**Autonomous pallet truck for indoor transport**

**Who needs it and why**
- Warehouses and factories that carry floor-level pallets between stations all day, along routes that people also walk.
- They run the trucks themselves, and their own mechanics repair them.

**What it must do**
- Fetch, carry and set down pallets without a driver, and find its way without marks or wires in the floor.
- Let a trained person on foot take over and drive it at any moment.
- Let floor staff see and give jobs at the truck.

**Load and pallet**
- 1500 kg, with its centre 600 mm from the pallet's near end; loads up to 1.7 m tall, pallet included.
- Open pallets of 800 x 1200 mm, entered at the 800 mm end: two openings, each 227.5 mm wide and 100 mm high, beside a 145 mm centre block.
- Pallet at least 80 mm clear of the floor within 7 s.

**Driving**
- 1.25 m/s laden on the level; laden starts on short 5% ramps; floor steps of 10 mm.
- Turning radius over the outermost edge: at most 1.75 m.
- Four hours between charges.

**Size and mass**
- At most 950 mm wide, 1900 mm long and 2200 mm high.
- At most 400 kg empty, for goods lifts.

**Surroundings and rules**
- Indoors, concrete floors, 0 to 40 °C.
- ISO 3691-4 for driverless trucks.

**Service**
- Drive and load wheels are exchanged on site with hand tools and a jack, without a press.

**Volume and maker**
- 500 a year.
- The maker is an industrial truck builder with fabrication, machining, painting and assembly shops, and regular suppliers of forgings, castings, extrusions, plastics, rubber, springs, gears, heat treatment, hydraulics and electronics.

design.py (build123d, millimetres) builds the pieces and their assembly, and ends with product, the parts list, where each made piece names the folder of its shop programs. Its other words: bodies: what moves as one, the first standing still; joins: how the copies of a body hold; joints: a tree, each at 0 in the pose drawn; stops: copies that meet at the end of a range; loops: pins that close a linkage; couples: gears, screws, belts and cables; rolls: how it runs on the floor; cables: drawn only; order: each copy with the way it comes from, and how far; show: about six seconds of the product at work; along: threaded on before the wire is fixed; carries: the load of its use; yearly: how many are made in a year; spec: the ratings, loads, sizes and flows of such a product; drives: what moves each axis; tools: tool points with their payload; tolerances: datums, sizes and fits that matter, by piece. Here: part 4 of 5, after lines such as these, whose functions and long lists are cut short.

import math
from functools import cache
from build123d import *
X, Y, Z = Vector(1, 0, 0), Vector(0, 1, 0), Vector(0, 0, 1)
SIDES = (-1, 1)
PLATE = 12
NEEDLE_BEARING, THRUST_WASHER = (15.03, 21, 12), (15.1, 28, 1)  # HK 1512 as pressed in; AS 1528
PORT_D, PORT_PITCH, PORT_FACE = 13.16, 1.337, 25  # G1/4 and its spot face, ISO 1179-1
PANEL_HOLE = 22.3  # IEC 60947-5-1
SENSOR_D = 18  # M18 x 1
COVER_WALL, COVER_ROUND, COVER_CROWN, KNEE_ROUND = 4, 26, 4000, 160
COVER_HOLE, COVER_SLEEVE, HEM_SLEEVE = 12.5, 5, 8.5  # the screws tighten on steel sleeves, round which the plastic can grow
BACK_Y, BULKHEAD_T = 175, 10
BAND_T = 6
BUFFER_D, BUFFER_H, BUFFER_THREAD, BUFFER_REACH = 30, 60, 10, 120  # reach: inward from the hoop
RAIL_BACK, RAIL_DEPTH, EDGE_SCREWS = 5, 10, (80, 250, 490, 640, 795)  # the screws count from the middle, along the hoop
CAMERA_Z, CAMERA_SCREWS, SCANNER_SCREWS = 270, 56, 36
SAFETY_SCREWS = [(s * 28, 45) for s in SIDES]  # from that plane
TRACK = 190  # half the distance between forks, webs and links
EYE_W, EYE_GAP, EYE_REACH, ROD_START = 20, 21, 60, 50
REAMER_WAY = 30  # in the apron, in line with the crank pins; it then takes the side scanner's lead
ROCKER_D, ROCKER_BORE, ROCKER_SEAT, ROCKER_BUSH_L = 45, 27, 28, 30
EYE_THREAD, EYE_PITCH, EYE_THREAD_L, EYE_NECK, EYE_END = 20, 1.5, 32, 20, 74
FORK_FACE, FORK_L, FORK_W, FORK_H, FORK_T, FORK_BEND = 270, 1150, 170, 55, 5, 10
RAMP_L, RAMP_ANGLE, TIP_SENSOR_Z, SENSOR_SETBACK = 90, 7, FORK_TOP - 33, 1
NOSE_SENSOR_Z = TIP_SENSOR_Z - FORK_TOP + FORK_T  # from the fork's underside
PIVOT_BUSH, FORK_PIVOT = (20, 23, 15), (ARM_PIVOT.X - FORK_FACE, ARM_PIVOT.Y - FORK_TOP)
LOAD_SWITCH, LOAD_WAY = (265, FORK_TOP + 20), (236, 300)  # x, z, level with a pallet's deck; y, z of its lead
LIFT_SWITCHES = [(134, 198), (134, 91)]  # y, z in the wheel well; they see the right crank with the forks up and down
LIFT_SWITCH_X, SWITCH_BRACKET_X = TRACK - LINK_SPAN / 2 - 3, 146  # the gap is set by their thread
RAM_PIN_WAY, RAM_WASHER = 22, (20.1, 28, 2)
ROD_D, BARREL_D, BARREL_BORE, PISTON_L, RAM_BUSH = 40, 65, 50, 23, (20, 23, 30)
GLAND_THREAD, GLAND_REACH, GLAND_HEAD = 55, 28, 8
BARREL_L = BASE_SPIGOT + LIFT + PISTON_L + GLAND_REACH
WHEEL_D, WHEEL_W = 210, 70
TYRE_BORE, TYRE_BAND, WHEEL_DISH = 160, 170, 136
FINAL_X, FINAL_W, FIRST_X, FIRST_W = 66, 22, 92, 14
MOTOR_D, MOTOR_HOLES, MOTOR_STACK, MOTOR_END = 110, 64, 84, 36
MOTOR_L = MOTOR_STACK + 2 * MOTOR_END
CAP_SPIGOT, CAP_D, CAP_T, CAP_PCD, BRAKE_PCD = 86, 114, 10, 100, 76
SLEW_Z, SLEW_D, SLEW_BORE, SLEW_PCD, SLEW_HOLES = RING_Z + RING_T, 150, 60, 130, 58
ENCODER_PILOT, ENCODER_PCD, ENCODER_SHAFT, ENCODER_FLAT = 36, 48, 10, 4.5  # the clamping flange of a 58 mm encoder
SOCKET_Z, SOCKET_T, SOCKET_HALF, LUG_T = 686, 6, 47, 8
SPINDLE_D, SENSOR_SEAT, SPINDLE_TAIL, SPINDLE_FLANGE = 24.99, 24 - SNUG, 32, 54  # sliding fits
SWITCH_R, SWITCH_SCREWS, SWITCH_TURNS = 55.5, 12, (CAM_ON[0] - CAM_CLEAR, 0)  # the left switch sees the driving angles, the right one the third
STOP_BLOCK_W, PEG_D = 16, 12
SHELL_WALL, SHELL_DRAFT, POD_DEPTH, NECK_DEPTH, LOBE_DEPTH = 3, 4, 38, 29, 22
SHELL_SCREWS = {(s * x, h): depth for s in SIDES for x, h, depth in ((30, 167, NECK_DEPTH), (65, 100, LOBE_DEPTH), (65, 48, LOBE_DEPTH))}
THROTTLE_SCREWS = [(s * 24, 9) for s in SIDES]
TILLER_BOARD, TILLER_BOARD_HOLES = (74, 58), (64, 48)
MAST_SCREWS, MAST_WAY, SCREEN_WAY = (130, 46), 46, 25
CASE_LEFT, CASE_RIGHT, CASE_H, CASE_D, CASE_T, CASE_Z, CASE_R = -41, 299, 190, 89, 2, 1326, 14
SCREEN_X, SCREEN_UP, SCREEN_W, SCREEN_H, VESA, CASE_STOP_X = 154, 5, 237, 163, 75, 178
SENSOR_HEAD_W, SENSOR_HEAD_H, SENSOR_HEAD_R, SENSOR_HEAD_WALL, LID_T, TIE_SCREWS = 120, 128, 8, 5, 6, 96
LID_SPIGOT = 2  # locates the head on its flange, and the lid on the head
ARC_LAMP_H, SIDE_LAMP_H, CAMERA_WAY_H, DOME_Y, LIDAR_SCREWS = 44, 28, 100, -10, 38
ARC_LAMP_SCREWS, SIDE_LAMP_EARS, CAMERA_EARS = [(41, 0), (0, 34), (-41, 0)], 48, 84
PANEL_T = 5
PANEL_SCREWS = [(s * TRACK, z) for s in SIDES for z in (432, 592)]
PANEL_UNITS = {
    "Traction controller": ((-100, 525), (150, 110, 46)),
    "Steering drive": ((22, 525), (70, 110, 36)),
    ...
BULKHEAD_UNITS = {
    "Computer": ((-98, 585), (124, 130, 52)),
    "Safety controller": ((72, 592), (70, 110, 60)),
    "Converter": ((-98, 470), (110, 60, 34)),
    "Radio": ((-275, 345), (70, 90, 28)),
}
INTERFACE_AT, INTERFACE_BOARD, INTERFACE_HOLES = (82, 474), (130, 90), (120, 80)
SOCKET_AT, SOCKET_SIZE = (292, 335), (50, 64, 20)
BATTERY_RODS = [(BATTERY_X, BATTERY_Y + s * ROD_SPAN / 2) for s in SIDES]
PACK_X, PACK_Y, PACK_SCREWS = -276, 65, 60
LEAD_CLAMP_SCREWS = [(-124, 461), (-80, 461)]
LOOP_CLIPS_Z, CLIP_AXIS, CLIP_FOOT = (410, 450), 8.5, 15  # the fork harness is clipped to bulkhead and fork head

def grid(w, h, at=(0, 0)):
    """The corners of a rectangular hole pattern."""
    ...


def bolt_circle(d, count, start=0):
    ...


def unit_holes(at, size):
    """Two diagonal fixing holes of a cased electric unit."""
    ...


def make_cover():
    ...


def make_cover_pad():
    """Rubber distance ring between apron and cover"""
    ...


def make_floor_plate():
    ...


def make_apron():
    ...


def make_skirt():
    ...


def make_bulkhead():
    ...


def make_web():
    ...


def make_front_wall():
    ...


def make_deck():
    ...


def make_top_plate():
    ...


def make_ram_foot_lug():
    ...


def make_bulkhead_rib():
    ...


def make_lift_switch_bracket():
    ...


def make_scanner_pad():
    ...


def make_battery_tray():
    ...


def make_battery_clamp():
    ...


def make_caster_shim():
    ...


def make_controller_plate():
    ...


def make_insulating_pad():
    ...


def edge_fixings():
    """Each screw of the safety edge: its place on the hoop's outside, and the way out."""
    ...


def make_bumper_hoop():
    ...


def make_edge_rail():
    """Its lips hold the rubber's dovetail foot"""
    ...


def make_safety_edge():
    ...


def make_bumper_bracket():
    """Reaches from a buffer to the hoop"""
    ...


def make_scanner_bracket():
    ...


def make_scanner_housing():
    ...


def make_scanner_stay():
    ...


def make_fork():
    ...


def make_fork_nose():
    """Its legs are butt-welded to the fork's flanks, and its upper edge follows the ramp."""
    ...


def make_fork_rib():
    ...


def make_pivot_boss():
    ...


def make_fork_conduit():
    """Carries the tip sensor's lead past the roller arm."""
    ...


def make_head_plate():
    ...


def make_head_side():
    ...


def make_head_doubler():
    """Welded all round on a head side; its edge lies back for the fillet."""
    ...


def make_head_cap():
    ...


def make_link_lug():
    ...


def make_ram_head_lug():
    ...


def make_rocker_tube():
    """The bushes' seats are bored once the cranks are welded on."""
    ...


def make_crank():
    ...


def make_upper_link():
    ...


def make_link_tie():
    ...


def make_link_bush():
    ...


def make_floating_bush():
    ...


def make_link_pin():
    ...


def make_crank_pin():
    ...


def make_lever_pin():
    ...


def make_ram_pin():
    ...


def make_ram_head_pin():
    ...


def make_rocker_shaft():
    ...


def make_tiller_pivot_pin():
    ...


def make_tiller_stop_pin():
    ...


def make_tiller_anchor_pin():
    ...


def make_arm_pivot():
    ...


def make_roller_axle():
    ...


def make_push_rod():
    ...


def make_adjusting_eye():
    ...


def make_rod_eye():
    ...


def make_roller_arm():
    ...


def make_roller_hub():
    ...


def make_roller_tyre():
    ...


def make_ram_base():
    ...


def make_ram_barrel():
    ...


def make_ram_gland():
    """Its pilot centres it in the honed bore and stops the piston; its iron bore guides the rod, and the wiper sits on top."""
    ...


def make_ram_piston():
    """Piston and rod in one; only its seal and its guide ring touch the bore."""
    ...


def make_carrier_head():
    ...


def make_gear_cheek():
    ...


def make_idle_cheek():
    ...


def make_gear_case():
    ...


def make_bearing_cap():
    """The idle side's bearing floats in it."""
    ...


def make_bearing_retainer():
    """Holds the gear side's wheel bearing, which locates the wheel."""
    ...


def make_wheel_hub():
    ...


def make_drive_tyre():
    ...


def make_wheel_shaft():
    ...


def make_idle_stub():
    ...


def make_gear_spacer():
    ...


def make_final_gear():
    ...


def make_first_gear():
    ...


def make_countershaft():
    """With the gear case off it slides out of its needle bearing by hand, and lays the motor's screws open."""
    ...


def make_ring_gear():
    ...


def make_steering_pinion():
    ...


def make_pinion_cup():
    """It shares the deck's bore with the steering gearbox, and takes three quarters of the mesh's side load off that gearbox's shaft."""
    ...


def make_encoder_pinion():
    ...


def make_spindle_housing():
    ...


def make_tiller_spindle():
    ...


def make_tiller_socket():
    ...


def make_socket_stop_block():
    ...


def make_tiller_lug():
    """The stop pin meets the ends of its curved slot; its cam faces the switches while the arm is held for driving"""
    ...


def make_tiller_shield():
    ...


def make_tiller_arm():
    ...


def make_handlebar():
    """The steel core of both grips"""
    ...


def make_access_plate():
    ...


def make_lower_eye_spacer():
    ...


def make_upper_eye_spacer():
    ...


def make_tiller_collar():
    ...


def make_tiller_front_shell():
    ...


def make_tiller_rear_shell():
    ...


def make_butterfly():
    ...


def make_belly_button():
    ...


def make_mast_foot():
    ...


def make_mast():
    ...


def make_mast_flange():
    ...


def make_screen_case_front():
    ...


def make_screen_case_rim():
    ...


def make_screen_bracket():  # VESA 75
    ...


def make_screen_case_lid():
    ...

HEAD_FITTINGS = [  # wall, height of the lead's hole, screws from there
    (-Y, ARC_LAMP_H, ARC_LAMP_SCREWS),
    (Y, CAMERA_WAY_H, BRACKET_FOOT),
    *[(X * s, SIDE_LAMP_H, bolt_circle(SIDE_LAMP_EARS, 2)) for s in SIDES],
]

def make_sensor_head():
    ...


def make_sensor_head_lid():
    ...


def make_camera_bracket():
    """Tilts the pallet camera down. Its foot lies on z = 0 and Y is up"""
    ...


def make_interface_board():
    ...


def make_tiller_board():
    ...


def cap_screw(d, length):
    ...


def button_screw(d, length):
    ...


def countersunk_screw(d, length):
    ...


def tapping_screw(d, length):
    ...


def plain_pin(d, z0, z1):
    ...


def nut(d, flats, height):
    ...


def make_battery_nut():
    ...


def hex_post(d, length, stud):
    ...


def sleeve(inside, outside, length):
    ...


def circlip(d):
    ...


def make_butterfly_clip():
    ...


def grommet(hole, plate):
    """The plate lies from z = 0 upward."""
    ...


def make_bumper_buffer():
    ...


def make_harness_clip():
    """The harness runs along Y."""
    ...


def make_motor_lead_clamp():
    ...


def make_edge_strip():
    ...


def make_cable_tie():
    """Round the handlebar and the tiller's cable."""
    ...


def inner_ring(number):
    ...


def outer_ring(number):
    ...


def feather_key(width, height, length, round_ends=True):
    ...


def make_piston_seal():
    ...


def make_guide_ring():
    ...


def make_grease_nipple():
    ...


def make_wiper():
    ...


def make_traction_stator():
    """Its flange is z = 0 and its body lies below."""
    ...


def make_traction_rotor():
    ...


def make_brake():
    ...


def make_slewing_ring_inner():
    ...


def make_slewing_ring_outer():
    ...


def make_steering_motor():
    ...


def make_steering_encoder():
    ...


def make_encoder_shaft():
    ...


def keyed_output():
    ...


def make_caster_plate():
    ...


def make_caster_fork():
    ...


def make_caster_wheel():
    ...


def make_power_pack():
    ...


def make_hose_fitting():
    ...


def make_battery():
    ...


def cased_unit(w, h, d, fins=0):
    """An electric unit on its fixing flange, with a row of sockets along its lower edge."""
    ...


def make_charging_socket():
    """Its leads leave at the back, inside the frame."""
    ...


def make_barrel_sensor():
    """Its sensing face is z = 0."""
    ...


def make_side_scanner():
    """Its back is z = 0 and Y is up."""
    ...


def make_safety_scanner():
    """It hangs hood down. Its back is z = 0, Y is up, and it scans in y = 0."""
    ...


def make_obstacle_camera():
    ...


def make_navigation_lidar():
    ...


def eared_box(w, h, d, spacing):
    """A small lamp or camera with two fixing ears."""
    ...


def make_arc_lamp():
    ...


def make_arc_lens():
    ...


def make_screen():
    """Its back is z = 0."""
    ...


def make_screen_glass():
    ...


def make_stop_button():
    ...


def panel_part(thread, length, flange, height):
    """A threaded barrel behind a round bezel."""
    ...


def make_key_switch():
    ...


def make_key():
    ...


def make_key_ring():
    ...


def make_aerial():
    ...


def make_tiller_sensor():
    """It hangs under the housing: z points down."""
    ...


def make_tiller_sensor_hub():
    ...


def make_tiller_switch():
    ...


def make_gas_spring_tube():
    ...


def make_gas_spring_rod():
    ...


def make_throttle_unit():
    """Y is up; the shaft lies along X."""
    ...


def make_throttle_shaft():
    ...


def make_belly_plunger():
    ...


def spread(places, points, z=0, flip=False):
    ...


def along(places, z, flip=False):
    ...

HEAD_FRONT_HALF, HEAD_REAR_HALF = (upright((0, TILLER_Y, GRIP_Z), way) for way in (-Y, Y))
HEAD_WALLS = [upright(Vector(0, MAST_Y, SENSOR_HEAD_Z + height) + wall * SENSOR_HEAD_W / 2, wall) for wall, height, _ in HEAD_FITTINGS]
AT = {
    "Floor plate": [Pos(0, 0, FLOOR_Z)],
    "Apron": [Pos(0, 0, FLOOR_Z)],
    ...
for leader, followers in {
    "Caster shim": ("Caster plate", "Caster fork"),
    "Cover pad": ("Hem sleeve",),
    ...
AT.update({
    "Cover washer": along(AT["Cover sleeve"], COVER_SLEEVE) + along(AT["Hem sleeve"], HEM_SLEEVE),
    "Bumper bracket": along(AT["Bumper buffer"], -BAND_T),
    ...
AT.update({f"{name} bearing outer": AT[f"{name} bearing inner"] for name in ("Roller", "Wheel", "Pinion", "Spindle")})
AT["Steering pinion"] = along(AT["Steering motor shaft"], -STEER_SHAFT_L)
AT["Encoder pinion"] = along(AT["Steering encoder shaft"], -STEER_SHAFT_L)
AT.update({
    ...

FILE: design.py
    "Shell screw": spread([HEAD_REAR_HALF], SHELL_SCREWS, SHELL_WALL),
    "Throttle screw": spread(AT["Throttle unit"], THROTTLE_SCREWS, 9, True),
    "Tiller board screw": spread(AT["Tiller board"], grid(*TILLER_BOARD_HOLES), 1.6),
    "Key switch nut": along(AT["Key switch"], -SHELL_WALL, True),
    "Lift button nut": along(AT["Lift button"], -SHELL_WALL, True),
    "Horn button nut": along(AT["Horn button"], -SHELL_WALL, True),
    "Mast screw": spread(AT["Mast foot"], grid(*MAST_SCREWS), PLATE),
    "Screen post": spread(AT["Screen"], grid(VESA, VESA), -3, True),
    "Screen lid screw": spread(AT["Screen"], grid(VESA, VESA), 24 - CASE_D, True),
    "Stop button nut": along(AT["Stop button collar"][:2], -COVER_WALL, True) + along(AT["Stop button collar"][2:], -CASE_T, True),
    "Sounder nut": along(AT["Sounder"], -CASE_T, True),
    "Tie screw": spread(AT["Mast flange"], grid(TIE_SCREWS, TIE_SCREWS), 0, True),
    "Lidar screw": spread(AT["Navigation lidar"], bolt_circle(LIDAR_SCREWS, 2), -LID_T - LID_SPIGOT, True),
    "Fitting screw": [screw for wall, fitting in zip(HEAD_WALLS, HEAD_FITTINGS) for screw in spread([wall], fitting[2], 3)],
    "Pallet camera screw": spread(AT["Pallet camera"], bolt_circle(CAMERA_EARS, 2), 3),
    "Controller plate screw": spread(AT["Controller plate"], PANEL_SCREWS, PANEL_T),
    "Controller screw, thread lock": [screw for name, (_, size) in PANEL_UNITS.items() for screw in spread(AT[name], unit_holes((0, 0), size), 3)],
    "Unit screw": [screw for name, (_, size) in BULKHEAD_UNITS.items() for screw in spread(AT[name], unit_holes((0, 0), size), 3)],
    "Charging socket screw": spread(AT["Charging socket"], unit_holes((0, 0), SOCKET_SIZE), 3),
    "Board post": spread(AT["Interface board"], grid(*INTERFACE_HOLES), -10),
    "Board screw": spread(AT["Interface board"], grid(*INTERFACE_HOLES), 1.6),
    "Fork sensor nut": along(AT["Fork tip sensor"], SENSOR_SETBACK - FORK_T, True) + along(AT["Load switch"], SENSOR_SETBACK - PLATE, True),
    "Lift switch nut": along(AT["Lift switch"], SWITCH_BRACKET_X - LIFT_SWITCH_X, True),
    "Harness clip screw": spread(AT["Harness clip"], [(CLIP_FOOT, 0)], 2),
    "Lead clamp screw": spread(AT["Motor lead clamp"], LEAD_CLAMP_SCREWS, -11, True),
})

if __name__ == "__main__":
    assembly = Compound(children=[
        *[place * make_cover() for place in AT["Cover"]],  # Cover
        *[place * make_cover_pad() for place in AT["Cover pad"]],  # Cover pad
        *[place * sleeve(6.4, 10, COVER_SLEEVE) for place in AT["Cover sleeve"]],  # Cover sleeve
        *[place * sleeve(6.4, 10, HEM_SLEEVE) for place in AT["Hem sleeve"]],  # Hem sleeve
        *[place * sleeve(6.4, 18, 1.6) for place in AT["Cover washer"]],  # Cover washer
        *[place * button_screw(6, 16) for place in AT["Cover screw"]],  # Cover screw
        *[place * make_floor_plate() for place in AT["Floor plate"]],  # Floor plate
        *[place * make_apron() for place in AT["Apron"]],  # Apron
        *[place * make_skirt() for place in AT["Skirt"]],  # Skirt
        *[place * make_bulkhead() for place in AT["Bulkhead"]],  # Bulkhead
        *[place * make_web() for place in AT["Web"]],  # Web
        *[place * make_front_wall() for place in AT["Front wall"]],  # Front wall
        *[place * make_deck() for place in AT["Deck"]],  # Deck
        *[place * make_top_plate() for place in AT["Top plate"]],  # Top plate
        *[place * make_ram_foot_lug() for place in AT["Ram foot lug"]],  # Ram foot lug
        *[place * make_bulkhead_rib() for place in AT["Bulkhead rib"]],  # Bulkhead rib
        *[place * make_lift_switch_bracket() for place in AT["Lift switch bracket"]],  # Lift switch bracket
        *[place * make_scanner_pad() for place in AT["Scanner pad"]],  # Scanner pad
        *[place * make_battery_tray() for place in AT["Battery tray"]],  # Battery tray
        *[place * make_caster_shim() for place in AT["Caster shim"]],  # Caster shim
        *[place * make_caster_plate() for place in AT["Caster plate"]],  # Caster plate
        *[place * make_caster_fork() for place in AT["Caster fork"]],  # Caster fork
        *[place * make_caster_wheel() for place in AT["Caster wheel"]],  # Caster wheel
        *[place * cap_screw(8, 16) for place in AT["Caster screw"]],  # Caster screw
        *[place * make_bumper_hoop() for place in AT["Bumper hoop"]],  # Bumper hoop
        *[place * make_bumper_bracket() for place in AT["Bumper bracket"]],  # Bumper bracket
        *[place * make_edge_rail() for place in AT["Edge rail"]],  # Edge rail
        *[place * make_safety_edge() for place in AT["Safety edge"]],  # Safety edge
        *[place * button_screw(4, 10) for place in AT["Edge screw"]],  # Edge screw
        *[place * make_bumper_buffer() for place in AT["Bumper buffer"]],  # Bumper buffer
        *[place * cap_screw(8, 14) for place in AT["Bumper screw"]],  # Bumper screw
        *[place * make_scanner_bracket() for place in AT["Scanner bracket"]],  # Scanner bracket
        *[place * make_scanner_housing() for place in AT["Scanner housing"]],  # Scanner housing
        *[place * make_scanner_stay() for place in AT["Scanner stay"]],  # Scanner stay
        *[place * make_side_scanner() for place in AT["Side scanner"]],  # Side scanner
        *[place * button_screw(4, 8) for place in AT["Scanner screw"]],  # Scanner screw
        *[place * cap_screw(8, 12) for place in AT["Scanner housing screw"]],  # Scanner housing screw
        *[place * make_obstacle_camera() for place in AT["Obstacle camera"]],  # Obstacle camera
        *[place * button_screw(4, 12) for place in AT["Camera screw"]],  # Camera screw
        *[place * make_safety_scanner() for place in AT["Safety scanner"]],  # Safety scanner
        *[place * button_screw(5, 12) for place in AT["Safety scanner screw"]],  # Safety scanner screw
        *[place * make_head_plate() for place in AT["Head plate"]],  # Head plate
        *[place * make_fork() for place in AT["Fork"]],  # Fork

        *[place * make_fork_nose() for place in AT["Fork nose"]],  # Fork nose
        *[place * make_fork_rib() for place in AT["Fork rib"]],  # Fork rib
        *[place * make_fork_conduit() for place in AT["Fork conduit"]],  # Fork conduit
        *[place * make_pivot_boss() for place in AT["Pivot boss"]],  # Pivot boss
        *[place * sleeve(*PIVOT_BUSH) for place in AT["Pivot bush"]],  # Pivot bush
        *[place * make_head_side() for place in AT["Head side"]],  # Head side
        *[place * make_head_doubler() for place in AT["Head doubler"]],  # Head doubler
        *[place * make_head_cap() for place in AT["Head cap"]],  # Head cap
        *[place * make_link_lug() for place in AT["Link lug"]],  # Link lug
        *[place * make_ram_head_lug() for place in AT["Ram head lug"]],  # Ram head lug
        *[place * make_barrel_sensor() for place in AT["Fork tip sensor"]],  # Fork tip sensor
        *[place * make_barrel_sensor() for place in AT["Load switch"]],  # Load switch
        *[place * nut(SENSOR_D, 24, 4) for place in AT["Fork sensor nut"]],  # Fork sensor nut
        *[place * make_rocker_tube() for place in AT["Rocker tube"]],  # Rocker tube
        *[place * make_crank() for place in AT["Crank"]],  # Crank
        *[place * make_rocker_shaft() for place in AT["Rocker shaft"]],  # Rocker shaft
        *[place * sleeve(25, ROCKER_SEAT, ROCKER_BUSH_L) for place in AT["Rocker bush"]],  # Rocker bush
        *[place * circlip(25) for place in AT["Rocker shaft circlip"]],  # Rocker shaft circlip
        *[place * make_upper_link() for place in AT["Upper link"]],  # Upper link
        *[place * make_link_tie() for place in AT["Link tie"]],  # Link tie
        *[place * make_link_bush() for place in AT["Link bush"]],  # Link bush
        *[place * make_floating_bush() for place in AT["Floating bush"]],  # Floating bush
        *[place * make_link_pin() for place in AT["Link pin"]],  # Link pin
        *[place * circlip(20) for place in AT["Link pin circlip"]],  # Link pin circlip
        *[place * make_grease_nipple() for place in AT["Grease nipple"]],  # Grease nipple
        *[place * make_push_rod() for place in AT["Push rod"]],  # Push rod
        *[place * make_adjusting_eye() for place in AT["Adjusting eye"]],  # Adjusting eye
        *[place * nut(EYE_THREAD, 30, 10) for place in AT["Rod lock nut"]],  # Rod lock nut
        *[place * make_rod_eye() for place in AT["Rod eye"]],  # Rod eye
        *[place * sleeve(16, 18, EYE_W) for place in AT["Eye bush"]],  # Eye bush
        *[place * make_crank_pin() for place in AT["Crank pin"]],  # Crank pin
        *[place * circlip(16) for place in AT["Crank pin circlip"]],  # Crank pin circlip
        *[place * make_lever_pin() for place in AT["Lever pin"]],  # Lever pin
        *[place * circlip(16) for place in AT["Lever pin circlip"]],  # Lever pin circlip
        *[place * make_roller_arm() for place in AT["Roller arm"]],  # Roller arm
        *[place * make_arm_pivot() for place in AT["Arm pivot"]],  # Arm pivot
        *[place * plain_pin(5, -18, 18) for place in AT["Pivot roll pin"]],  # Pivot roll pin
        *[place * make_roller_axle() for place in AT["Roller axle"]],  # Roller axle
        *[place * plain_pin(5, -18, 18) for place in AT["Axle roll pin"]],  # Axle roll pin
        *[place * make_roller_hub() for place in AT["Roller hub"]],  # Roller hub
        *[place * make_roller_tyre() for place in AT["Roller tyre"]],  # Roller tyre
        *[place * inner_ring(6204) for place in AT["Roller bearing inner"]],  # Roller bearing inner
        *[place * outer_ring(6204) for place in AT["Roller bearing outer"]],  # Roller bearing outer
        *[place * sleeve(20.1, 28, 2) for place in AT["Roller washer"]],  # Roller washer
        *[place * make_ram_base() for place in AT["Ram base"]],  # Ram base
        *[place * make_ram_barrel() for place in AT["Ram barrel"]],  # Ram barrel
        *[place * make_ram_gland() for place in AT["Ram gland"]],  # Ram gland
        *[place * make_ram_piston() for place in AT["Ram piston"]],  # Ram piston
        *[place * make_piston_seal() for place in AT["Piston seal"]],  # Piston seal
        *[place * make_guide_ring() for place in AT["Guide ring"]],  # Guide ring
        *[place * make_wiper() for place in AT["Wiper"]],  # Wiper
        *[place * sleeve(*RAM_BUSH) for place in AT["Ram bush"]],  # Ram bush
        *[place * make_ram_pin() for place in AT["Ram pin"]],  # Ram pin
        *[place * circlip(20) for place in AT["Ram pin circlip"]],  # Ram pin circlip
        *[place * make_ram_head_pin() for place in AT["Ram head pin"]],  # Ram head pin
        *[place * sleeve(*RAM_WASHER) for place in AT["Ram head washer"]],  # Ram head washer
        *[place * circlip(20) for place in AT["Ram head pin circlip"]],  # Ram head pin circlip
        *[place * make_power_pack() for place in AT["Power pack"]],  # Power pack
        *[place * cap_screw(8, 25) for place in AT["Power pack screw"]],  # Power pack screw
        *[place * make_hose_fitting() for place in AT["Hose fitting"]],  # Hose fitting
        *[place * make_carrier_head() for place in AT["Carrier head"]],  # Carrier head
        *[place * make_gear_cheek() for place in AT["Gear cheek"]],  # Gear cheek
        *[place * make_idle_cheek() for place in AT["Idle cheek"]],  # Idle cheek
        *[place * cap_screw(12, 35) for place in AT["Cheek screw"]],  # Cheek screw
        *[place * plain_pin(8, 0, 24) for place in AT["Cheek dowel"]],  # Cheek dowel
        *[place * make_gear_case() for place in AT["Gear case"]],  # Gear case
        *[place * plain_pin(8, 0, 24) for place in AT["Case dowel"]],  # Case dowel
        *[place * cap_screw(6, 70) for place in AT["Case screw"]],  # Case screw
        *[place * make_bearing_cap() for place in AT["Bearing cap"]],  # Bearing cap
        *[place * cap_screw(6, 20) for place in AT["Bearing cap screw"]],  # Bearing cap screw
        *[place * make_bearing_retainer() for place in AT["Bearing retainer"]],  # Bearing retainer
        *[place * countersunk_screw(4, 10) for place in AT["Retainer screw"]],  # Retainer screw
        *[place * make_wheel_shaft() for place in AT["Wheel shaft"]],  # Wheel shaft
        *[place * make_wheel_hub() for place in AT["Wheel hub"]],  # Wheel hub
        *[place * make_drive_tyre() for place in AT["Drive tyre"]],  # Drive tyre
        *[place * sleeve(TYRE_BORE, TYRE_BAND, WHEEL_W) for place in AT["Tyre band"]],  # Tyre band
        *[place * make_idle_stub() for place in AT["Idle stub"]],  # Idle stub
        *[place * cap_screw(8, 45) for place in AT["Wheel screw"]],  # Wheel screw
        *[place * inner_ring(6205) for place in AT["Wheel bearing inner"]],  # Wheel bearing inner
        *[place * outer_ring(6205) for place in AT["Wheel bearing outer"]],  # Wheel bearing outer
        *[place * circlip(25) for place in AT["Wheel shaft circlip"]],  # Wheel shaft circlip
        *[place * make_gear_spacer() for place in AT["Gear spacer"]],  # Gear spacer
        *[place * make_final_gear() for place in AT["Final gear"]],  # Final gear
        *[place * feather_key(8, 7, FINAL_W, False) for place in AT["Final gear key"]],  # Final gear key
        *[place * make_countershaft() for place in AT["Countershaft"]],  # Countershaft
        *[place * make_first_gear() for place in AT["First gear"]],  # First gear
        *[place * feather_key(5, 5, FIRST_W, False) for place in AT["First gear key"]],  # First gear key
        *[place * sleeve(15.1, 21, 2) for place in AT["Countershaft washer"]],  # Countershaft washer
        *[place * inner_ring(6202) for place in AT["Countershaft bearing inner"]],  # Countershaft bearing inner
        *[place * outer_ring(6202) for place in AT["Countershaft bearing outer"]],  # Countershaft bearing outer
        *[place * sleeve(*NEEDLE_BEARING) for place in AT["Needle bearing"]],  # Needle bearing
        *[place * sleeve(*THRUST_WASHER) for place in AT["Thrust washer"]],  # Thrust washer
        *[place * make_traction_stator() for place in AT["Traction motor stator"]],  # Traction motor stator
        *[place * make_traction_rotor() for place in AT["Traction motor rotor"]],  # Traction motor rotor
        *[place * cap_screw(6, 20) for place in AT["Motor screw"]],  # Motor screw
        *[place * make_brake() for place in AT["Brake"]],  # Brake
        *[place * cap_screw(4, 40) for place in AT["Brake screw"]],  # Brake screw
        *[place * make_ring_gear() for place in AT["Ring gear"]],  # Ring gear
        *[place * cap_screw(10, 60) for place in AT["Ring gear screw"]],  # Ring gear screw
        *[place * plain_pin(8, 0, 24) for place in AT["Ring gear dowel"]],  # Ring gear dowel
        *[place * make_slewing_ring_inner() for place in AT["Slewing ring inner"]],  # Slewing ring inner
        *[place * make_slewing_ring_outer() for place in AT["Slewing ring outer"]],  # Slewing ring outer
        *[place * cap_screw(8, 25) for place in AT["Slewing ring screw"]],  # Slewing ring screw
        *[place * plain_pin(12, 0, 32) for place in AT["Steering stop peg"]],  # Steering stop peg
        *[place * make_steering_motor() for place in AT["Steering motor"]],  # Steering motor
        *[place * keyed_output() for place in AT["Steering motor shaft"]],  # Steering motor shaft
        *[place * make_steering_encoder() for place in AT["Steering encoder"]],  # Steering encoder
        *[place * make_encoder_shaft() for place in AT["Steering encoder shaft"]],  # Steering encoder shaft
        *[place * cap_screw(4, 20) for place in AT["Encoder screw"]],  # Encoder screw
        *[place * make_encoder_pinion() for place in AT["Encoder pinion"]],  # Encoder pinion
        *[place * plain_pin(5, -8, 0) for place in AT["Encoder set screw"]],  # Encoder set screw
        *[place * make_steering_pinion() for place in AT["Steering pinion"]],  # Steering pinion
        *[place * plain_pin(5, -8, 0) for place in AT["Pinion set screw"]],  # Pinion set screw
        *[place * make_pinion_cup() for place in AT["Pinion cup"]],  # Pinion cup
        *[place * inner_ring(6805) for place in AT["Pinion bearing inner"]],  # Pinion bearing inner
        *[place * outer_ring(6805) for place in AT["Pinion bearing outer"]],  # Pinion bearing outer
        *[place * cap_screw(6, 16) for place in AT["Pinion cup screw"]],  # Pinion cup screw
        *[place * circlip(25) for place in AT["Pinion circlip"]],  # Pinion circlip
        *[place * cap_screw(6, 16) for place in AT["Steering screw"]],  # Steering screw
        *[place * make_spindle_housing() for place in AT["Spindle housing"]],  # Spindle housing
        *[place * countersunk_screw(6, 16) for place in AT["Housing screw"]],  # Housing screw
        *[place * plain_pin(PEG_D, 0, 24) for place in AT["Swivel stop peg"]],  # Swivel stop peg
        *[place * inner_ring(6005) for place in AT["Spindle bearing inner"]],  # Spindle bearing inner
        *[place * outer_ring(6005) for place in AT["Spindle bearing outer"]],  # Spindle bearing outer
        *[place * make_tiller_spindle() for place in AT["Tiller spindle"]],  # Tiller spindle
        *[place * circlip(25) for place in AT["Spindle circlip"]],  # Spindle circlip
        *[place * make_tiller_sensor() for place in AT["Tiller sensor"]],  # Tiller sensor
        *[place * make_tiller_sensor_hub() for place in AT["Tiller sensor hub"]],  # Tiller sensor hub
        *[place * cap_screw(4, 30) for place in AT["Tiller sensor screw"]],  # Tiller sensor screw
        *[place * plain_pin(4, -4, 0) for place in AT["Hub set screw"]],  # Hub set screw
        *[place * make_tiller_socket() for place in AT["Tiller socket"]],  # Tiller socket
        *[place * make_socket_stop_block() for place in AT["Socket stop block"]],  # Socket stop block
        *[place * make_tiller_switch() for place in AT["Tiller switch"]],  # Tiller switch
        *[place * button_screw(4, 12) for place in AT["Tiller switch screw"]],  # Tiller switch screw
        *[place * make_tiller_collar() for place in AT["Tiller collar"]],  # Tiller collar
        *[place * hex_post(4, 90, 6) for place in AT["Collar post"]],  # Collar post
        *[place * button_screw(4, 8) for place in AT["Collar screw"]],  # Collar screw
        *[place * make_tiller_arm() for place in AT["Tiller arm"]],  # Tiller arm
        *[place * make_handlebar() for place in AT["Handlebar"]],  # Handlebar
        *[place * make_tiller_lug() for place in AT["Tiller lug"]],  # Tiller lug
        *[place * make_tiller_shield() for place in AT["Tiller shield"]],  # Tiller shield
        *[place * sleeve(16, 18, LUG_T) for place in AT["Tiller bush"]],  # Tiller bush
        *[place * make_tiller_pivot_pin() for place in AT["Tiller pivot pin"]],  # Tiller pivot pin
        *[place * circlip(16) for place in AT["Tiller pivot pin circlip"]],  # Tiller pivot pin circlip
        *[place * make_tiller_stop_pin() for place in AT["Tiller stop pin"]],  # Tiller stop pin
        *[place * circlip(10) for place in AT["Tiller stop pin circlip"]],  # Tiller stop pin circlip
        *[place * make_tiller_anchor_pin() for place in AT["Tiller anchor pin"]],  # Tiller anchor pin
        *[place * circlip(10) for place in AT["Tiller anchor pin circlip"]],  # Tiller anchor pin circlip
        *[place * make_gas_spring_tube() for place in AT["Gas spring tube"]],  # Gas spring tube
        *[place * make_gas_spring_rod() for place in AT["Gas spring rod"]],  # Gas spring rod
        *[place * make_lower_eye_spacer() for place in AT["Lower eye spacer"]],  # Lower eye spacer
        *[place * make_upper_eye_spacer() for place in AT["Upper eye spacer"]],  # Upper eye spacer
        *[place * make_access_plate() for place in AT["Access plate"]],  # Access plate
        *[place * button_screw(3, 5) for place in AT["Access plate screw, thread lock"]],  # Access plate screw, thread lock
        *[place * make_tiller_front_shell() for place in AT["Tiller front shell"]],  # Tiller front shell
        *[place * make_tiller_rear_shell() for place in AT["Tiller rear shell"]],  # Tiller rear shell
        *[place * button_screw(4, 8) for place in AT["Grip screw"]],  # Grip screw
        *[place * tapping_screw(3.5, 13) for place in AT["Shell screw"]],  # Shell screw
        *[place * make_throttle_unit() for place in AT["Throttle unit"]],  # Throttle unit
        *[place * make_throttle_shaft() for place in AT["Throttle shaft"]],  # Throttle shaft
        *[place * make_belly_plunger() for place in AT["Belly plunger"]],  # Belly plunger
        *[place * tapping_screw(3.5, 13) for place in AT["Throttle screw"]],  # Throttle screw
        *[place * make_butterfly() for place in AT["Butterfly"]],  # Butterfly
        *[place * make_butterfly_clip() for place in AT["Butterfly clip"]],  # Butterfly clip
        *[place * make_belly_button() for place in AT["Belly button"]],  # Belly button
        *[place * plain_pin(4, -8, 8) for place in AT["Belly pin"]],  # Belly pin
        *[place * make_key_switch() for place in AT["Key switch"]],  # Key switch
        *[place * make_key() for place in AT["Key"]],  # Key
        *[place * make_key_ring() for place in AT["Key ring"]],  # Key ring
        *[place * make_key() for place in AT["Spare key"]],  # Spare key
        *[place * nut(19, 22, 3) for place in AT["Key switch nut"]],  # Key switch nut
        *[place * panel_part(12, 18, 17, 5) for place in AT["Lift button"]],  # Lift button
        *[place * nut(12, 14, 2) for place in AT["Lift button nut"]],  # Lift button nut
        *[place * panel_part(12, 18, 17, 5) for place in AT["Horn button"]],  # Horn button
        *[place * nut(12, 14, 2) for place in AT["Horn button nut"]],  # Horn button nut
        *[place * make_tiller_board() for place in AT["Tiller board"]],  # Tiller board
        *[place * tapping_screw(2.9, 9.5) for place in AT["Tiller board screw"]],  # Tiller board screw
        *[place * make_mast_foot() for place in AT["Mast foot"]],  # Mast foot
        *[place * make_mast() for place in AT["Mast"]],  # Mast
        *[place * make_mast_flange() for place in AT["Mast flange"]],  # Mast flange
        *[place * cap_screw(10, 25) for place in AT["Mast screw"]],  # Mast screw
        *[place * make_aerial() for place in AT["Aerial"]],  # Aerial
        *[place * make_screen_case_front() for place in AT["Screen case front"]],  # Screen case front
        *[place * make_screen_case_rim() for place in AT["Screen case rim"]],  # Screen case rim
        *[place * make_screen_bracket() for place in AT["Screen bracket"]],  # Screen bracket
        *[place * make_screen_case_lid() for place in AT["Screen case lid"]],  # Screen case lid
        *[place * make_screen() for place in AT["Screen"]],  # Screen
        *[place * make_screen_glass() for place in AT["Screen glass"]],  # Screen glass
        *[place * hex_post(4, CASE_D - CASE_T - 27, 9) for place in AT["Screen post"]],  # Screen post
        *[place * button_screw(4, 8) for place in AT["Screen lid screw"]],  # Screen lid screw
        *[place * make_stop_button() for place in AT["Stop button"]],  # Stop button
        *[place * sleeve(PANEL_HOLE, 46, 3) for place in AT["Stop button collar"]],  # Stop button collar
        *[place * nut(22, 26, 5) for place in AT["Stop button nut"]],  # Stop button nut
        *[place * panel_part(22, 24, 30, 4) for place in AT["Sounder"]],  # Sounder
        *[place * nut(22, 26, 5) for place in AT["Sounder nut"]],  # Sounder nut
        *[place * make_sensor_head() for place in AT["Sensor head"]],  # Sensor head
        *[place * make_sensor_head_lid() for place in AT["Sensor head lid"]],  # Sensor head lid
        *[place * cap_screw(6, 140) for place in AT["Tie screw"]],  # Tie screw
        *[place * make_navigation_lidar() for place in AT["Navigation lidar"]],  # Navigation lidar
        *[place * button_screw(4, 14) for place in AT["Lidar screw"]],  # Lidar screw
        *[place * make_arc_lamp() for place in AT["Arc lamp"]],  # Arc lamp
        *[place * make_arc_lens() for place in AT["Arc lamp lens"]],  # Arc lamp lens
        *[place * make_camera_bracket() for place in AT["Camera bracket"]],  # Camera bracket
        *[place * eared_box(70, 30, 26, CAMERA_EARS) for place in AT["Pallet camera"]],  # Pallet camera
        *[place * button_screw(4, 8) for place in AT["Pallet camera screw"]],  # Pallet camera screw
        *[place * eared_box(34, 52, 10, SIDE_LAMP_EARS) for place in AT["Side lamp"]],  # Side lamp
        *[place * button_screw(4, 8) for place in AT["Fitting screw"]],  # Fitting screw
        *[place * make_battery() for place in AT["Battery"]],  # Battery
        *[place * make_battery_clamp() for place in AT["Battery clamp"]],  # Battery clamp
        *[place * plain_pin(6, -276, 0) for place in AT["Battery rod"]],  # Battery rod
        *[place * make_battery_nut() for place in AT["Battery nut"]],  # Battery nut
        *[place * make_charging_socket() for place in AT["Charging socket"]],  # Charging socket
        *[place * button_screw(4, 12) for place in AT["Charging socket screw"]],  # Charging socket screw
        *[place * make_controller_plate() for place in AT["Controller plate"]],  # Controller plate
        *[place * button_screw(6, 16) for place in AT["Controller plate screw"]],  # Controller plate screw
        *[place * make_insulating_pad() for place in AT["Insulating pad"]],  # Insulating pad
        *[place * cased_unit(*PANEL_UNITS["Traction controller"][1]) for place in AT["Traction controller"]],  # Traction controller
        *[place * cased_unit(*PANEL_UNITS["Steering drive"][1], 6) for place in AT["Steering drive"]],  # Steering drive
        *[place * cased_unit(*PANEL_UNITS["Main contactor"][1]) for place in AT["Main contactor"]],  # Main contactor
        *[place * cased_unit(*PANEL_UNITS["Pump contactor"][1]) for place in AT["Pump contactor"]],  # Pump contactor
        *[place * cased_unit(*PANEL_UNITS["Fuse block"][1]) for place in AT["Fuse block"]],  # Fuse block
        *[place * button_screw(4, 8) for place in AT["Controller screw, thread lock"]],  # Controller screw, thread lock
        *[place * cased_unit(*BULKHEAD_UNITS["Computer"][1], 11) for place in AT["Computer"]],  # Computer
        *[place * cased_unit(*BULKHEAD_UNITS["Safety controller"][1]) for place in AT["Safety controller"]],  # Safety controller
        *[place * cased_unit(*BULKHEAD_UNITS["Converter"][1], 9) for place in AT["Converter"]],  # Converter
        *[place * cased_unit(*BULKHEAD_UNITS["Radio"][1]) for place in AT["Radio"]],  # Radio
        *[place * button_screw(4, 12) for place in AT["Unit screw"]],  # Unit screw
        *[place * make_interface_board() for place in AT["Interface board"]],  # Interface board
        *[place * hex_post(3, 10, 6) for place in AT["Board post"]],  # Board post
        *[place * cap_screw(3, 6) for place in AT["Board screw"]],  # Board screw
        *[place * make_barrel_sensor() for place in AT["Lift switch"]],  # Lift switch
        *[place * nut(SENSOR_D, 24, 4) for place in AT["Lift switch nut"]],  # Lift switch nut
        *[place * grommet(44, PLATE) for place in AT["Web grommet"]],  # Web grommet
        *[place * grommet(44, BULKHEAD_T) for place in AT["Hose grommet"]],  # Hose grommet
        *[place * grommet(24, BULKHEAD_T) for place in AT["Bulkhead grommet"]],  # Bulkhead grommet
        *[place * grommet(24, PLATE) for place in AT["Deck grommet"]],  # Deck grommet
        *[place * grommet(REAMER_WAY, BAND_T) for place in AT["Scanner grommet"]],  # Scanner grommet
        *[place * grommet(14, PLATE) for place in AT["Lead grommet"]],  # Lead grommet
        *[place * make_harness_clip() for place in AT["Harness clip"]],  # Harness clip
        *[place * button_screw(4, 8) for place in AT["Harness clip screw"]],  # Harness clip screw
        *[place * make_motor_lead_clamp() for place in AT["Motor lead clamp"]],  # Motor lead clamp
        *[place * button_screw(4, 16) for place in AT["Lead clamp screw"]],  # Lead clamp screw
        *[place * make_edge_strip() for place in AT["Edge strip"]],  # Edge strip
        *[place * make_cable_tie() for place in AT["Cable tie"]],  # Cable tie
    ])


# The product


def every(*names):
    """The copies of these pieces; a name with a number stands for itself."""
    return [copy for name in names for copy in ([f"{name}-{k + 1}" for k in range(len(AT[name]))] if name in AT else [name])]


def half_of(side, *names):
    """The left (0) or right (1) copies of these pieces."""
    return [copy for name in names for k, copy in enumerate(every(name)) if 2 * k // len(AT[name]) == side]


def place_of(copy):
    name, _, number = copy.rpartition("-")
    return AT[name][int(number) - 1]


def spot(copy, *point):
    """A point of a copy, in the truck's frame."""
    return list((place_of(copy) * Pos(*point)).position)


def joined(how, first, *others):
    """Joins the copies of two pieces in turn; the fewer are shared out among the more."""
    joins = []
    for other in others:
        a, b = every(first), every(other)
        count = max(len(a), len(b))
        joins += [[a[k * len(a) // count], b[k * len(b) // count], how] for k in range(count)]
    return joins


def put(way, travel, *names):
    return {"put": every(*names), "from": list(way), "travel": travel}


def axial(travel, *names):
    """Steps that bring copies in along their own axes, one step for each piece and direction."""
    steps = {}
    for copy in every(*names):
        way = tuple(round(v * math.copysign(1, travel), 6) + 0.0 for v in Plane(place_of(copy)).z_dir)
        steps.setdefault((copy.rpartition("-")[0], way), []).append(copy)
    return [put(way, abs(travel), *copies) for (_, way), copies in steps.items()]


def steered(travel, then, *names):
    """Steps for copies that are brought in by a move, then, and seated along their own axes."""
    return [{"put": step["put"], "path": [[v * step["travel"] for v in step["from"]], list(then)]} for step in axial(travel, *names)]


def group(name, first, *steps):
    return {"group": name, "steps": [{"put": every(first) if isinstance(first, str) else first}, *steps]}


def thread(male, d, pitch, z0, z1, places=((0, 0),)):
    return [{"male": male, "d": d, "pitch": pitch, "from": [*p, z0], "to": [*p, z1]} for p in places]


def made(material, finish, **more):
    return {"material": material, "finish": finish, **more}


def bought(name, finish=None, grams=None, **more):
    return {"bought": name, **({"finish": finish} if finish else {}), **({"grams": grams} if grams else {}), **more}


def dowelled(position, *seats):
    """Dowel holes (d, x, y, z) that are held to a close position."""
    return {"general": "ISO 2768-mK", "features": [{"at": point, "d": d, "size": "H7", "position": position} for d, *point in seats]}


def hinge(name, parent, child, at, axis=X, **more):
    return {"name": name, "type": "hinge", "on": parent, "moves": child, "at": list(at), "axis": list(axis), **more}


def at_side(side, place):
    return [SIDES[side] * TRACK, place.X, place.Y]


S355, S500, S235, DC01, SHAFT, ALLOY, ALUMINIUM = "structural steel S355", "high-strength steel S500MC", "mild steel S235", "steel DC01", "hardened shaft steel", "alloy steel 42CrMo4", "aluminium 6061-T6"
BLACK, GREY, RED, NYLON = "#1c1d21 paint", "#35363a paint", "#d8200f plastic", "#1e1f23 plastic"
HANDS = list(enumerate(("left", "right")))
TRACTION_MOTOR = "brushless traction motor 24 V 900 W 3000 rpm with two-channel safety encoder and pinion shaft"
STEERING_MOTOR = "servo motor 24 V 200 W 3000 rpm with encoder and planetary gearbox 40:1"
STEERING_ENCODER = "absolute multi-turn encoder 58 mm, CANopen Safety"
SLEWING_RING = "sealed four-point slewing bearing 60 x 150 x 22"
CASTER = "spring-loaded stabiliser caster 75 x 32, polyurethane, 300 kg"
GAS_SPRING = "gas spring 18/8, stroke 50, 600 N"
THROTTLE = "spring-centred Hall throttle module with neutral contact and sprung belly switch, one NO and two NC contacts"
TILLER_SENSOR = "hollow-shaft steer-by-wire angle sensor with friction brake 2 N m"
SCREEN = "touch screen 10.1 inch 12 V 8 W, VESA 75"
ARC_LAMP = "red LED arc warning lamp 24 V 9 W"
SAFETY_EDGE = "safety contact edge 30 x 28 with 8.2 kOhm end resistor, in an aluminium carrier rail bent to order"
TYRE = "press-on tyre 210 x 70 - 160, cast polyurethane 92 Shore A on a steel band, 900 kg"
ROLLER = "pallet truck load roller 80 x 92, cast polyurethane 92 Shore A on a steel core with 47 mm seats, 750 kg"

PIECES = {
    # Cover
    "Cover": made("ABS", RED),
    "Cover pad": made("rubber EPDM", "black rubber"),
    "Cover sleeve": bought("steel spacer 6.4 x 10 x 5", "zinc steel"),
    "Hem sleeve": bought("steel spacer 6.4 x 10 x 8.5", "zinc steel"),
    "Cover washer": bought("large washer ISO 7093 M6", "blackened steel"),
    "Cover screw": bought("ISO7380 M6x16"),
    # Drive frame
    "Floor plate": made(S355, BLACK, threads=thread(False, 6, 1, PLATE, 0, BATTERY_RODS)),
    "Apron": made(S235, BLACK),
    "Skirt": made(S235, BLACK),
    "Bulkhead": made(S355, BLACK),
    "Web": made(S355, BLACK),
    "Front wall": made(S235, BLACK),
    "Deck": made(S355, BLACK),
    "Top plate": made(S355, BLACK),
    "Ram foot lug": made(S355, BLACK),
    "Bulkhead rib": made(S355, BLACK),
    "Lift switch bracket": made(S235, BLACK, threads=thread(False, SENSOR_D, 1, BAND_T, 0, LIFT_SWITCHES)),
    "Scanner pad": made(S355, BLACK),
    "Battery tray": made(DC01, BLACK),
    "Caster shim": made(DC01, "zinc steel"),
    "Caster plate": bought(CASTER, "zinc steel", 420),
    "Caster fork": bought(CASTER, "zinc steel", 330),
    "Caster wheel": bought(CASTER, "#3a3128 plastic", 400),
    "Caster screw": bought("ISO4762 M8x16"),
    # Bumper and obstacle sensors
    "Bumper hoop": made(S235, BLACK),
    "Bumper bracket": made(S355, BLACK),
    "Edge rail": bought(SAFETY_EDGE, "black anodised aluminium", 830,
        threads=[{"male": False, "d": 4, "pitch": 0.7, "from": list(place), "to": list(place + way * RAIL_BACK)} for place, way in edge_fixings()]),
    "Safety edge": bought(SAFETY_EDGE, "black rubber", 680, material="rubber EPDM"),
    "Edge screw": bought("ISO7380 M4x10"),
    "Bumper buffer": bought("rubber buffer 30 x 60, 40 Shore A, with M8 stud and M8 thread", "black rubber", 75, material="rubber NR",
        threads=thread(True, 8, 1.25, BUFFER_H, BUFFER_H + BUFFER_THREAD) + thread(False, 8, 1.25, 0, BUFFER_THREAD)),
    "Bumper screw": bought("ISO4762 M8x14"),
    "Scanner bracket": made(DC01, BLACK),
    "Scanner housing": made(DC01, BLACK),
    "Scanner stay": made(S235, BLACK),
    "Side scanner": bought("obstacle laser scanner 24 V 3 W, 270 degrees, 50 x 50", "#101114 plastic", 160, threads=thread(False, 4, 0.7, 0, 8, bolt_circle(SCANNER_SCREWS, 2))),
    "Scanner screw": bought("ISO7380 M4x8"),
    "Scanner housing screw": bought("ISO4762 M8x12"),
    "Obstacle camera": bought("time-of-flight obstacle camera 12 V 6 W, Ethernet", "#101114 plastic", 480, threads=thread(False, 4, 0.7, 0, 8, bolt_circle(CAMERA_SCREWS, 2))),
    "Camera screw": bought("ISO7380 M4x12"),
    "Safety scanner": bought("safety laser scanner 24 V 6 W, IEC 61496 type 3, PL d, 5 m protective field, two OSSD outputs, 80 x 80 x 95", "#101114 plastic", 800,
        threads=thread(False, 5, 0.8, 0, 8, SAFETY_SCREWS)),
    "Safety scanner screw": bought("ISO7380 M5x12"),
    # Fork frame
    "Head plate": made(S355, BLACK, threads=thread(False, SENSOR_D, 1, PLATE, 0, [LOAD_SWITCH])),
    "Fork": made(S500, BLACK),
    "Fork nose": made(S355, BLACK, threads=[{"male": False, "d": SENSOR_D, "pitch": 1, "from": [0, 0, NOSE_SENSOR_Z], "to": [0, -FORK_T, NOSE_SENSOR_Z]}]),
    "Fork rib": made(S500, BLACK),
    "Fork conduit": made(S235, BLACK),
    "Pivot boss": made(S355, BLACK),
    "Pivot bush": bought("wrapped plain bush ISO 3547 20 x 23 x 15, PTFE lined", "bronze"),
    "Head side": made(S355, BLACK),
    "Head doubler": made(S355, BLACK),
    "Head cap": made(S355, BLACK),
    "Link lug": made(S355, BLACK),
    "Ram head lug": made(S355, BLACK),
    "Fork tip sensor": bought("photoelectric sensor M18 24 V PNP", "nickel", 45, threads=thread(True, SENSOR_D, 1, 0, -40)),
    "Load switch": bought("photoelectric sensor M18 24 V PNP, short range", "nickel", 45, threads=thread(True, SENSOR_D, 1, 0, -40)),
    "Fork sensor nut": bought("sensor lock nut M18 x 1", "nickel", threads=thread(False, SENSOR_D, 1, 0, 4)),
    # Lift linkage
    "Rocker tube": made(S355, BLACK),
    "Crank": made(S355, BLACK),
    "Rocker shaft": made(ALLOY, "blackened steel"),
    "Rocker bush": bought("wrapped plain bush ISO 3547 25 x 28 x 30, PTFE lined", "bronze"),
    "Rocker shaft circlip": bought("circlip DIN 471 25", "blackened steel", material="spring steel", flexible=True),
    "Upper link": made(S355, BLACK),
    "Link tie": made(S355, BLACK),
    "Link bush": made("phosphor bronze", "bronze"),
    "Floating bush": made("phosphor bronze", "bronze"),
    "Link pin": made(ALLOY, "blackened steel"),
    "Link pin circlip": bought("circlip DIN 471 20", "blackened steel", material="spring steel", flexible=True),
    "Grease nipple": bought("grease nipple DIN 71412 A M6", "zinc steel", threads=thread(True, 6, 1, 0, -5)),
    "Push rod": made(S355, BLACK, threads=thread(False, EYE_THREAD, EYE_PITCH, 0, EYE_THREAD_L)),
    "Adjusting eye": made("steel C45", "zinc steel", threads=thread(True, EYE_THREAD, EYE_PITCH, EYE_END, EYE_NECK)),
    "Rod lock nut": bought("ISO4035 M20x1.5"),
    "Rod eye": made(S355, BLACK),
    "Eye bush": bought("wrapped plain bush ISO 3547 16 x 18 x 20, PTFE lined", "bronze"),
    "Crank pin": made(ALLOY, "blackened steel"),
    "Crank pin circlip": bought("circlip DIN 471 16", "blackened steel", material="spring steel", flexible=True),
    "Lever pin": made(ALLOY, "blackened steel"),
    "Lever pin circlip": bought("circlip DIN 471 16", "blackened steel", material="spring steel", flexible=True),
    "Roller arm": made("cast steel", BLACK),
    "Arm pivot": made(SHAFT, "blackened steel"),
    "Pivot roll pin": bought("roll pin ISO 8752 5 x 36", "blackened steel"),
    "Roller axle": made(SHAFT, "blackened steel"),
    "Axle roll pin": bought("roll pin ISO 8752 5 x 36", "blackened steel"),
    "Roller hub": bought(ROLLER, "steel", 890),
    "Roller tyre": bought(ROLLER, "#d99a1c plastic", 270),
    "Roller bearing inner": bought("BEARING 6204"),
    "Roller bearing outer": bought("BEARING 6204"),
    "Roller washer": bought("support washer DIN 988 20 x 28 x 2", "steel"),
    # Hydraulics
    "Ram base": made(S355, BLACK),
    "Ram barrel": made(S355, BLACK, threads=thread(False, GLAND_THREAD, 1.5, BARREL_L - 1.6, BARREL_L - 16)),
    "Ram gland": made("cast iron", "blackened steel", threads=thread(True, GLAND_THREAD, 1.5, -16, -4)),
    "Ram piston": made("steel C45", "chrome"),
    "Piston seal": bought("polyurethane piston cup seal 50 x 42 x 6.5, 400 bar", "blue rubber", material="TPU"),
    "Guide ring": bought("split piston guide ring ISO 10766 50 x 45 x 5.6", "brown plastic", material="PTFE"),
    "Wiper": bought("polyurethane press-in wiper 40 x 48 x 5", "blue rubber", material="TPU"),
    "Ram bush": bought("wrapped plain bush ISO 3547 20 x 23 x 30, PTFE lined", "bronze"),
    "Ram pin": made(SHAFT, "blackened steel"),
    "Ram pin circlip": bought("circlip DIN 471 20", "blackened steel", material="spring steel", flexible=True),
    "Ram head pin": made(SHAFT, "blackened steel"),
    "Ram head washer": bought("support washer DIN 988 20 x 28 x 2", "steel"),
    "Ram head pin circlip": bought("circlip DIN 471 20", "blackened steel", material="spring steel", flexible=True),
    "Power pack": bought("hydraulic power pack 24 V 800 W, 2.4 l/min: suppressed motor, gear pump, tank, check valve, 120 bar relief valve, solenoid lowering valve, flow limiter", "aluminium", 6500,
        threads=thread(False, 8, 1.25, 0, 16, bolt_circle(PACK_SCREWS, 2)) + thread(False, PORT_D, PORT_PITCH, 100, 86, [(20, 10)])),
    "Power pack screw": bought("ISO4762 M8x25"),
    "Hose fitting": bought("swivel hose end G1/4 with sealing ring", "zinc steel", threads=thread(True, PORT_D, PORT_PITCH, 0, -11)),
    # Drive unit
    "Carrier head": made(S355, "blackened steel"),
    "Gear cheek": made(S355, "blackened steel"),
    "Idle cheek": made(S355, "blackened steel"),
    "Cheek screw": bought("ISO4762 M12x35"),
    "Cheek dowel": bought("ISO2338 8x24"),
    "Gear case": made(ALUMINIUM, "black anodised aluminium"),
    "Case dowel": bought("ISO2338 8x24"),
    "Case screw": bought("ISO4762 M6x70"),
    "Bearing cap": made(S355, "blackened steel"),
    "Bearing cap screw": bought("ISO4762 M6x20"),
    "Bearing retainer": made(S355, "steel"),
    "Retainer screw": bought("ISO10642 M4x10"),
    "Wheel shaft": made(ALLOY, "steel"),
    "Wheel hub": made("cast iron", "cast iron"),
    "Drive tyre": bought(TYRE, "#d99a1c plastic", 1030),
    "Tyre band": bought(TYRE, "steel", 1420),
    "Idle stub": made("steel C45", "blackened steel"),
    "Wheel screw": bought("ISO4762 M8x45"),
    "Wheel bearing inner": bought("BEARING 6205"),
    "Wheel bearing outer": bought("BEARING 6205"),
    "Wheel shaft circlip": bought("circlip DIN 471 25", "blackened steel", material="spring steel", flexible=True),
    "Gear spacer": made(S235, "steel"),
    "Final gear": made("case-hardening steel 16MnCr5", "steel"),
    "Final gear key": bought("parallel key DIN 6885 B 8 x 7 x 22", "steel"),
    "Countershaft": made("case-hardening steel 16MnCr5", "steel"),
    "First gear": made("case-hardening steel 16MnCr5", "steel"),
    "First gear key": bought("parallel key DIN 6885 B 5 x 5 x 14", "steel"),
    "Countershaft washer": bought("support washer DIN 988 15 x 21 x 2", "steel"),
    "Countershaft bearing inner": bought("BEARING 6202"),
    "Countershaft bearing outer": bought("BEARING 6202"),
    "Needle bearing": bought("drawn cup needle roller bearing HK 1512, 15 x 21 x 12", "steel", 11),
    "Thrust washer": bought("hardened thrust washer AS 1528, 15 x 28 x 1", "steel"),
    "Traction motor stator": bought(TRACTION_MOTOR, "aluminium", 5750,
        threads=thread(False, 6, 1, 0, -13, grid(MOTOR_HOLES, MOTOR_HOLES)) + thread(False, 4, 0.7, -MOTOR_L, 10 - MOTOR_L, bolt_circle(BRAKE_PCD, 3, 90))),
    "Traction motor rotor": bought(TRACTION_MOTOR, "steel", 2330),
    "Motor screw": bought("ISO4762 M6x20"),
    "Brake": bought("spring-applied brake 24 V 20 W, 8 N m", "zinc steel", 1100),
    "Brake screw": bought("ISO4762 M4x40"),
    # Steering
    "Ring gear": made("steel C45", "blackened steel"),
    "Ring gear screw": bought("ISO4762 M10x60"),
    "Ring gear dowel": bought("ISO2338 8x24"),
    "Slewing ring inner": bought(SLEWING_RING, "steel", 900),
    "Slewing ring outer": bought(SLEWING_RING, "steel", 1400, threads=thread(False, 8, 1.25, 22, 1, bolt_circle(SLEW_PCD, 6, 30))),
    "Slewing ring screw": bought("ISO4762 M8x25"),
    "Steering stop peg": bought("ISO2338 12x32"),
    "Steering motor": bought(STEERING_MOTOR, "black paint", 2450),
    "Steering motor shaft": bought(STEERING_MOTOR, "steel", 100),
    "Steering encoder": bought(STEERING_ENCODER, "aluminium", 400, threads=thread(False, 4, 0.7, 0, 10, bolt_circle(ENCODER_PCD, 3, 60))),
    "Steering encoder shaft": bought(STEERING_ENCODER, "steel", 40),
    "Encoder screw": bought("ISO4762 M4x20"),
    "Encoder pinion": made("steel C45", "blackened steel"),
    "Encoder set screw": bought("ISO4026 M5x8"),
    "Steering pinion": made(ALLOY, "steel"),
    "Pinion set screw": bought("ISO4026 M5x8"),
    "Pinion cup": made(ALUMINIUM, "aluminium"),
    "Pinion bearing inner": bought("BEARING 6805"),
    "Pinion bearing outer": bought("BEARING 6805"),
    "Pinion cup screw": bought("ISO4762 M6x16"),
    "Pinion circlip": bought("circlip DIN 471 25", "blackened steel", material="spring steel", flexible=True),
    "Steering screw": bought("ISO4762 M6x16"),
    # Tiller
    "Spindle housing": made(ALUMINIUM, "black anodised aluminium"),
    "Housing screw": bought("ISO10642 M6x16"),
    "Swivel stop peg": bought("ISO2338 12x24"),
    "Spindle bearing inner": bought("BEARING 6005"),
    "Spindle bearing outer": bought("BEARING 6005"),
    "Tiller spindle": made(S355, BLACK),
    "Spindle circlip": bought("circlip DIN 471 25", "blackened steel", material="spring steel", flexible=True),
    "Tiller sensor": bought(TILLER_SENSOR, "black plastic", 180),
    "Tiller sensor hub": bought(TILLER_SENSOR, "steel", 60, threads=[{"male": False, "d": 4, "pitch": 0.7, "from": [0, -16, SPINDLE_TAIL - 5], "to": [0, -12, SPINDLE_TAIL - 5]}]),
    "Tiller sensor screw": bought("ISO4762 M4x30"),
    "Hub set screw": bought("ISO4026 M4x4"),
    "Tiller socket": made(S355, BLACK),
    "Socket stop block": made(S355, BLACK),

    "Tiller switch": bought("inductive safety switch 24 V, PL d, two OSSD outputs", "black plastic", 15, threads=thread(False, 4, 0.7, 0, 8, bolt_circle(SWITCH_SCREWS, 2))),
    "Tiller switch screw": bought("ISO7380 M4x12"),
    "Tiller collar": made("ABS", NYLON),
    "Collar post": bought("hex spacer M4 x 90, male and female", "zinc steel", threads=thread(True, 4, 0.7, 0, -6) + thread(False, 4, 0.7, 90, 82)),
    "Collar screw": bought("ISO7380 M4x8"),
    "Tiller arm": made(S235, BLACK),
    "Handlebar": made(S355, BLACK),
    "Tiller lug": made(S355, BLACK),
    "Tiller shield": made(DC01, BLACK),
    "Tiller bush": bought("wrapped plain bush ISO 3547 16 x 18 x 8, PTFE lined", "bronze"),
    "Tiller pivot pin": made(SHAFT, "blackened steel"),
    "Tiller pivot pin circlip": bought("circlip DIN 471 16", "blackened steel", material="spring steel", flexible=True),
    "Tiller stop pin": made(ALLOY, "blackened steel"),
    "Tiller stop pin circlip": bought("circlip DIN 471 10", "blackened steel", material="spring steel", flexible=True),
    "Tiller anchor pin": made(SHAFT, "blackened steel"),
    "Tiller anchor pin circlip": bought("circlip DIN 471 10", "blackened steel", material="spring steel", flexible=True),
    "Gas spring tube": bought(GAS_SPRING, "black paint", 90),
    "Gas spring rod": bought(GAS_SPRING, "chrome", 50),
    "Lower eye spacer": made("acetal (POM)", "black plastic"),
    "Upper eye spacer": made("acetal (POM)", "black plastic"),
    "Access plate": made(DC01, BLACK),
    "Access plate screw, thread lock": bought("ISO7380 M3x5"),
    "Tiller front shell": made("PA6-GF30", NYLON),
    "Tiller rear shell": made("PA6-GF30", NYLON),
    "Grip screw": bought("ISO7380 M4x8"),
    "Shell screw": bought("TAPPING 3.5x13"),
    "Throttle unit": bought(THROTTLE, "black plastic", 60),
    "Throttle shaft": bought(THROTTLE, "steel", 70),
    "Belly plunger": bought(THROTTLE, "steel", 30),
    "Throttle screw": bought("TAPPING 3.5x13"),
    "Butterfly": made("ABS", RED),
    "Butterfly clip": bought("DIN6799 6"),
    "Belly button": made("ABS", RED),
    "Belly pin": bought("roll pin ISO 8752 4 x 16", "blackened steel"),
    "Key switch": bought("two-pole key switch 19 mm 24 V 2 A, key captive when on", "black plastic", 40, threads=thread(True, 19, 1, 0, -26)),
    "Key": bought("two-pole key switch 19 mm 24 V 2 A, key captive when on", "nickel", 10),
    "Key ring": bought("split key ring 22 x 1.4", "nickel", 1),
    "Spare key": bought("spare key for the key switch", "nickel", 10),
    "Key switch nut": bought("panel nut M19 x 1", "nickel", threads=thread(False, 19, 1, 0, 3)),
    "Lift button": bought("sealed push button 12 mm 24 V", "grey plastic", 6, threads=thread(True, 12, 0.75, 0, -18)),
    "Lift button nut": bought("panel nut M12 x 0.75", "nickel", threads=thread(False, 12, 0.75, 0, 2)),
    "Horn button": bought("sealed push button 12 mm 24 V", "grey plastic", 6, threads=thread(True, 12, 0.75, 0, -18)),
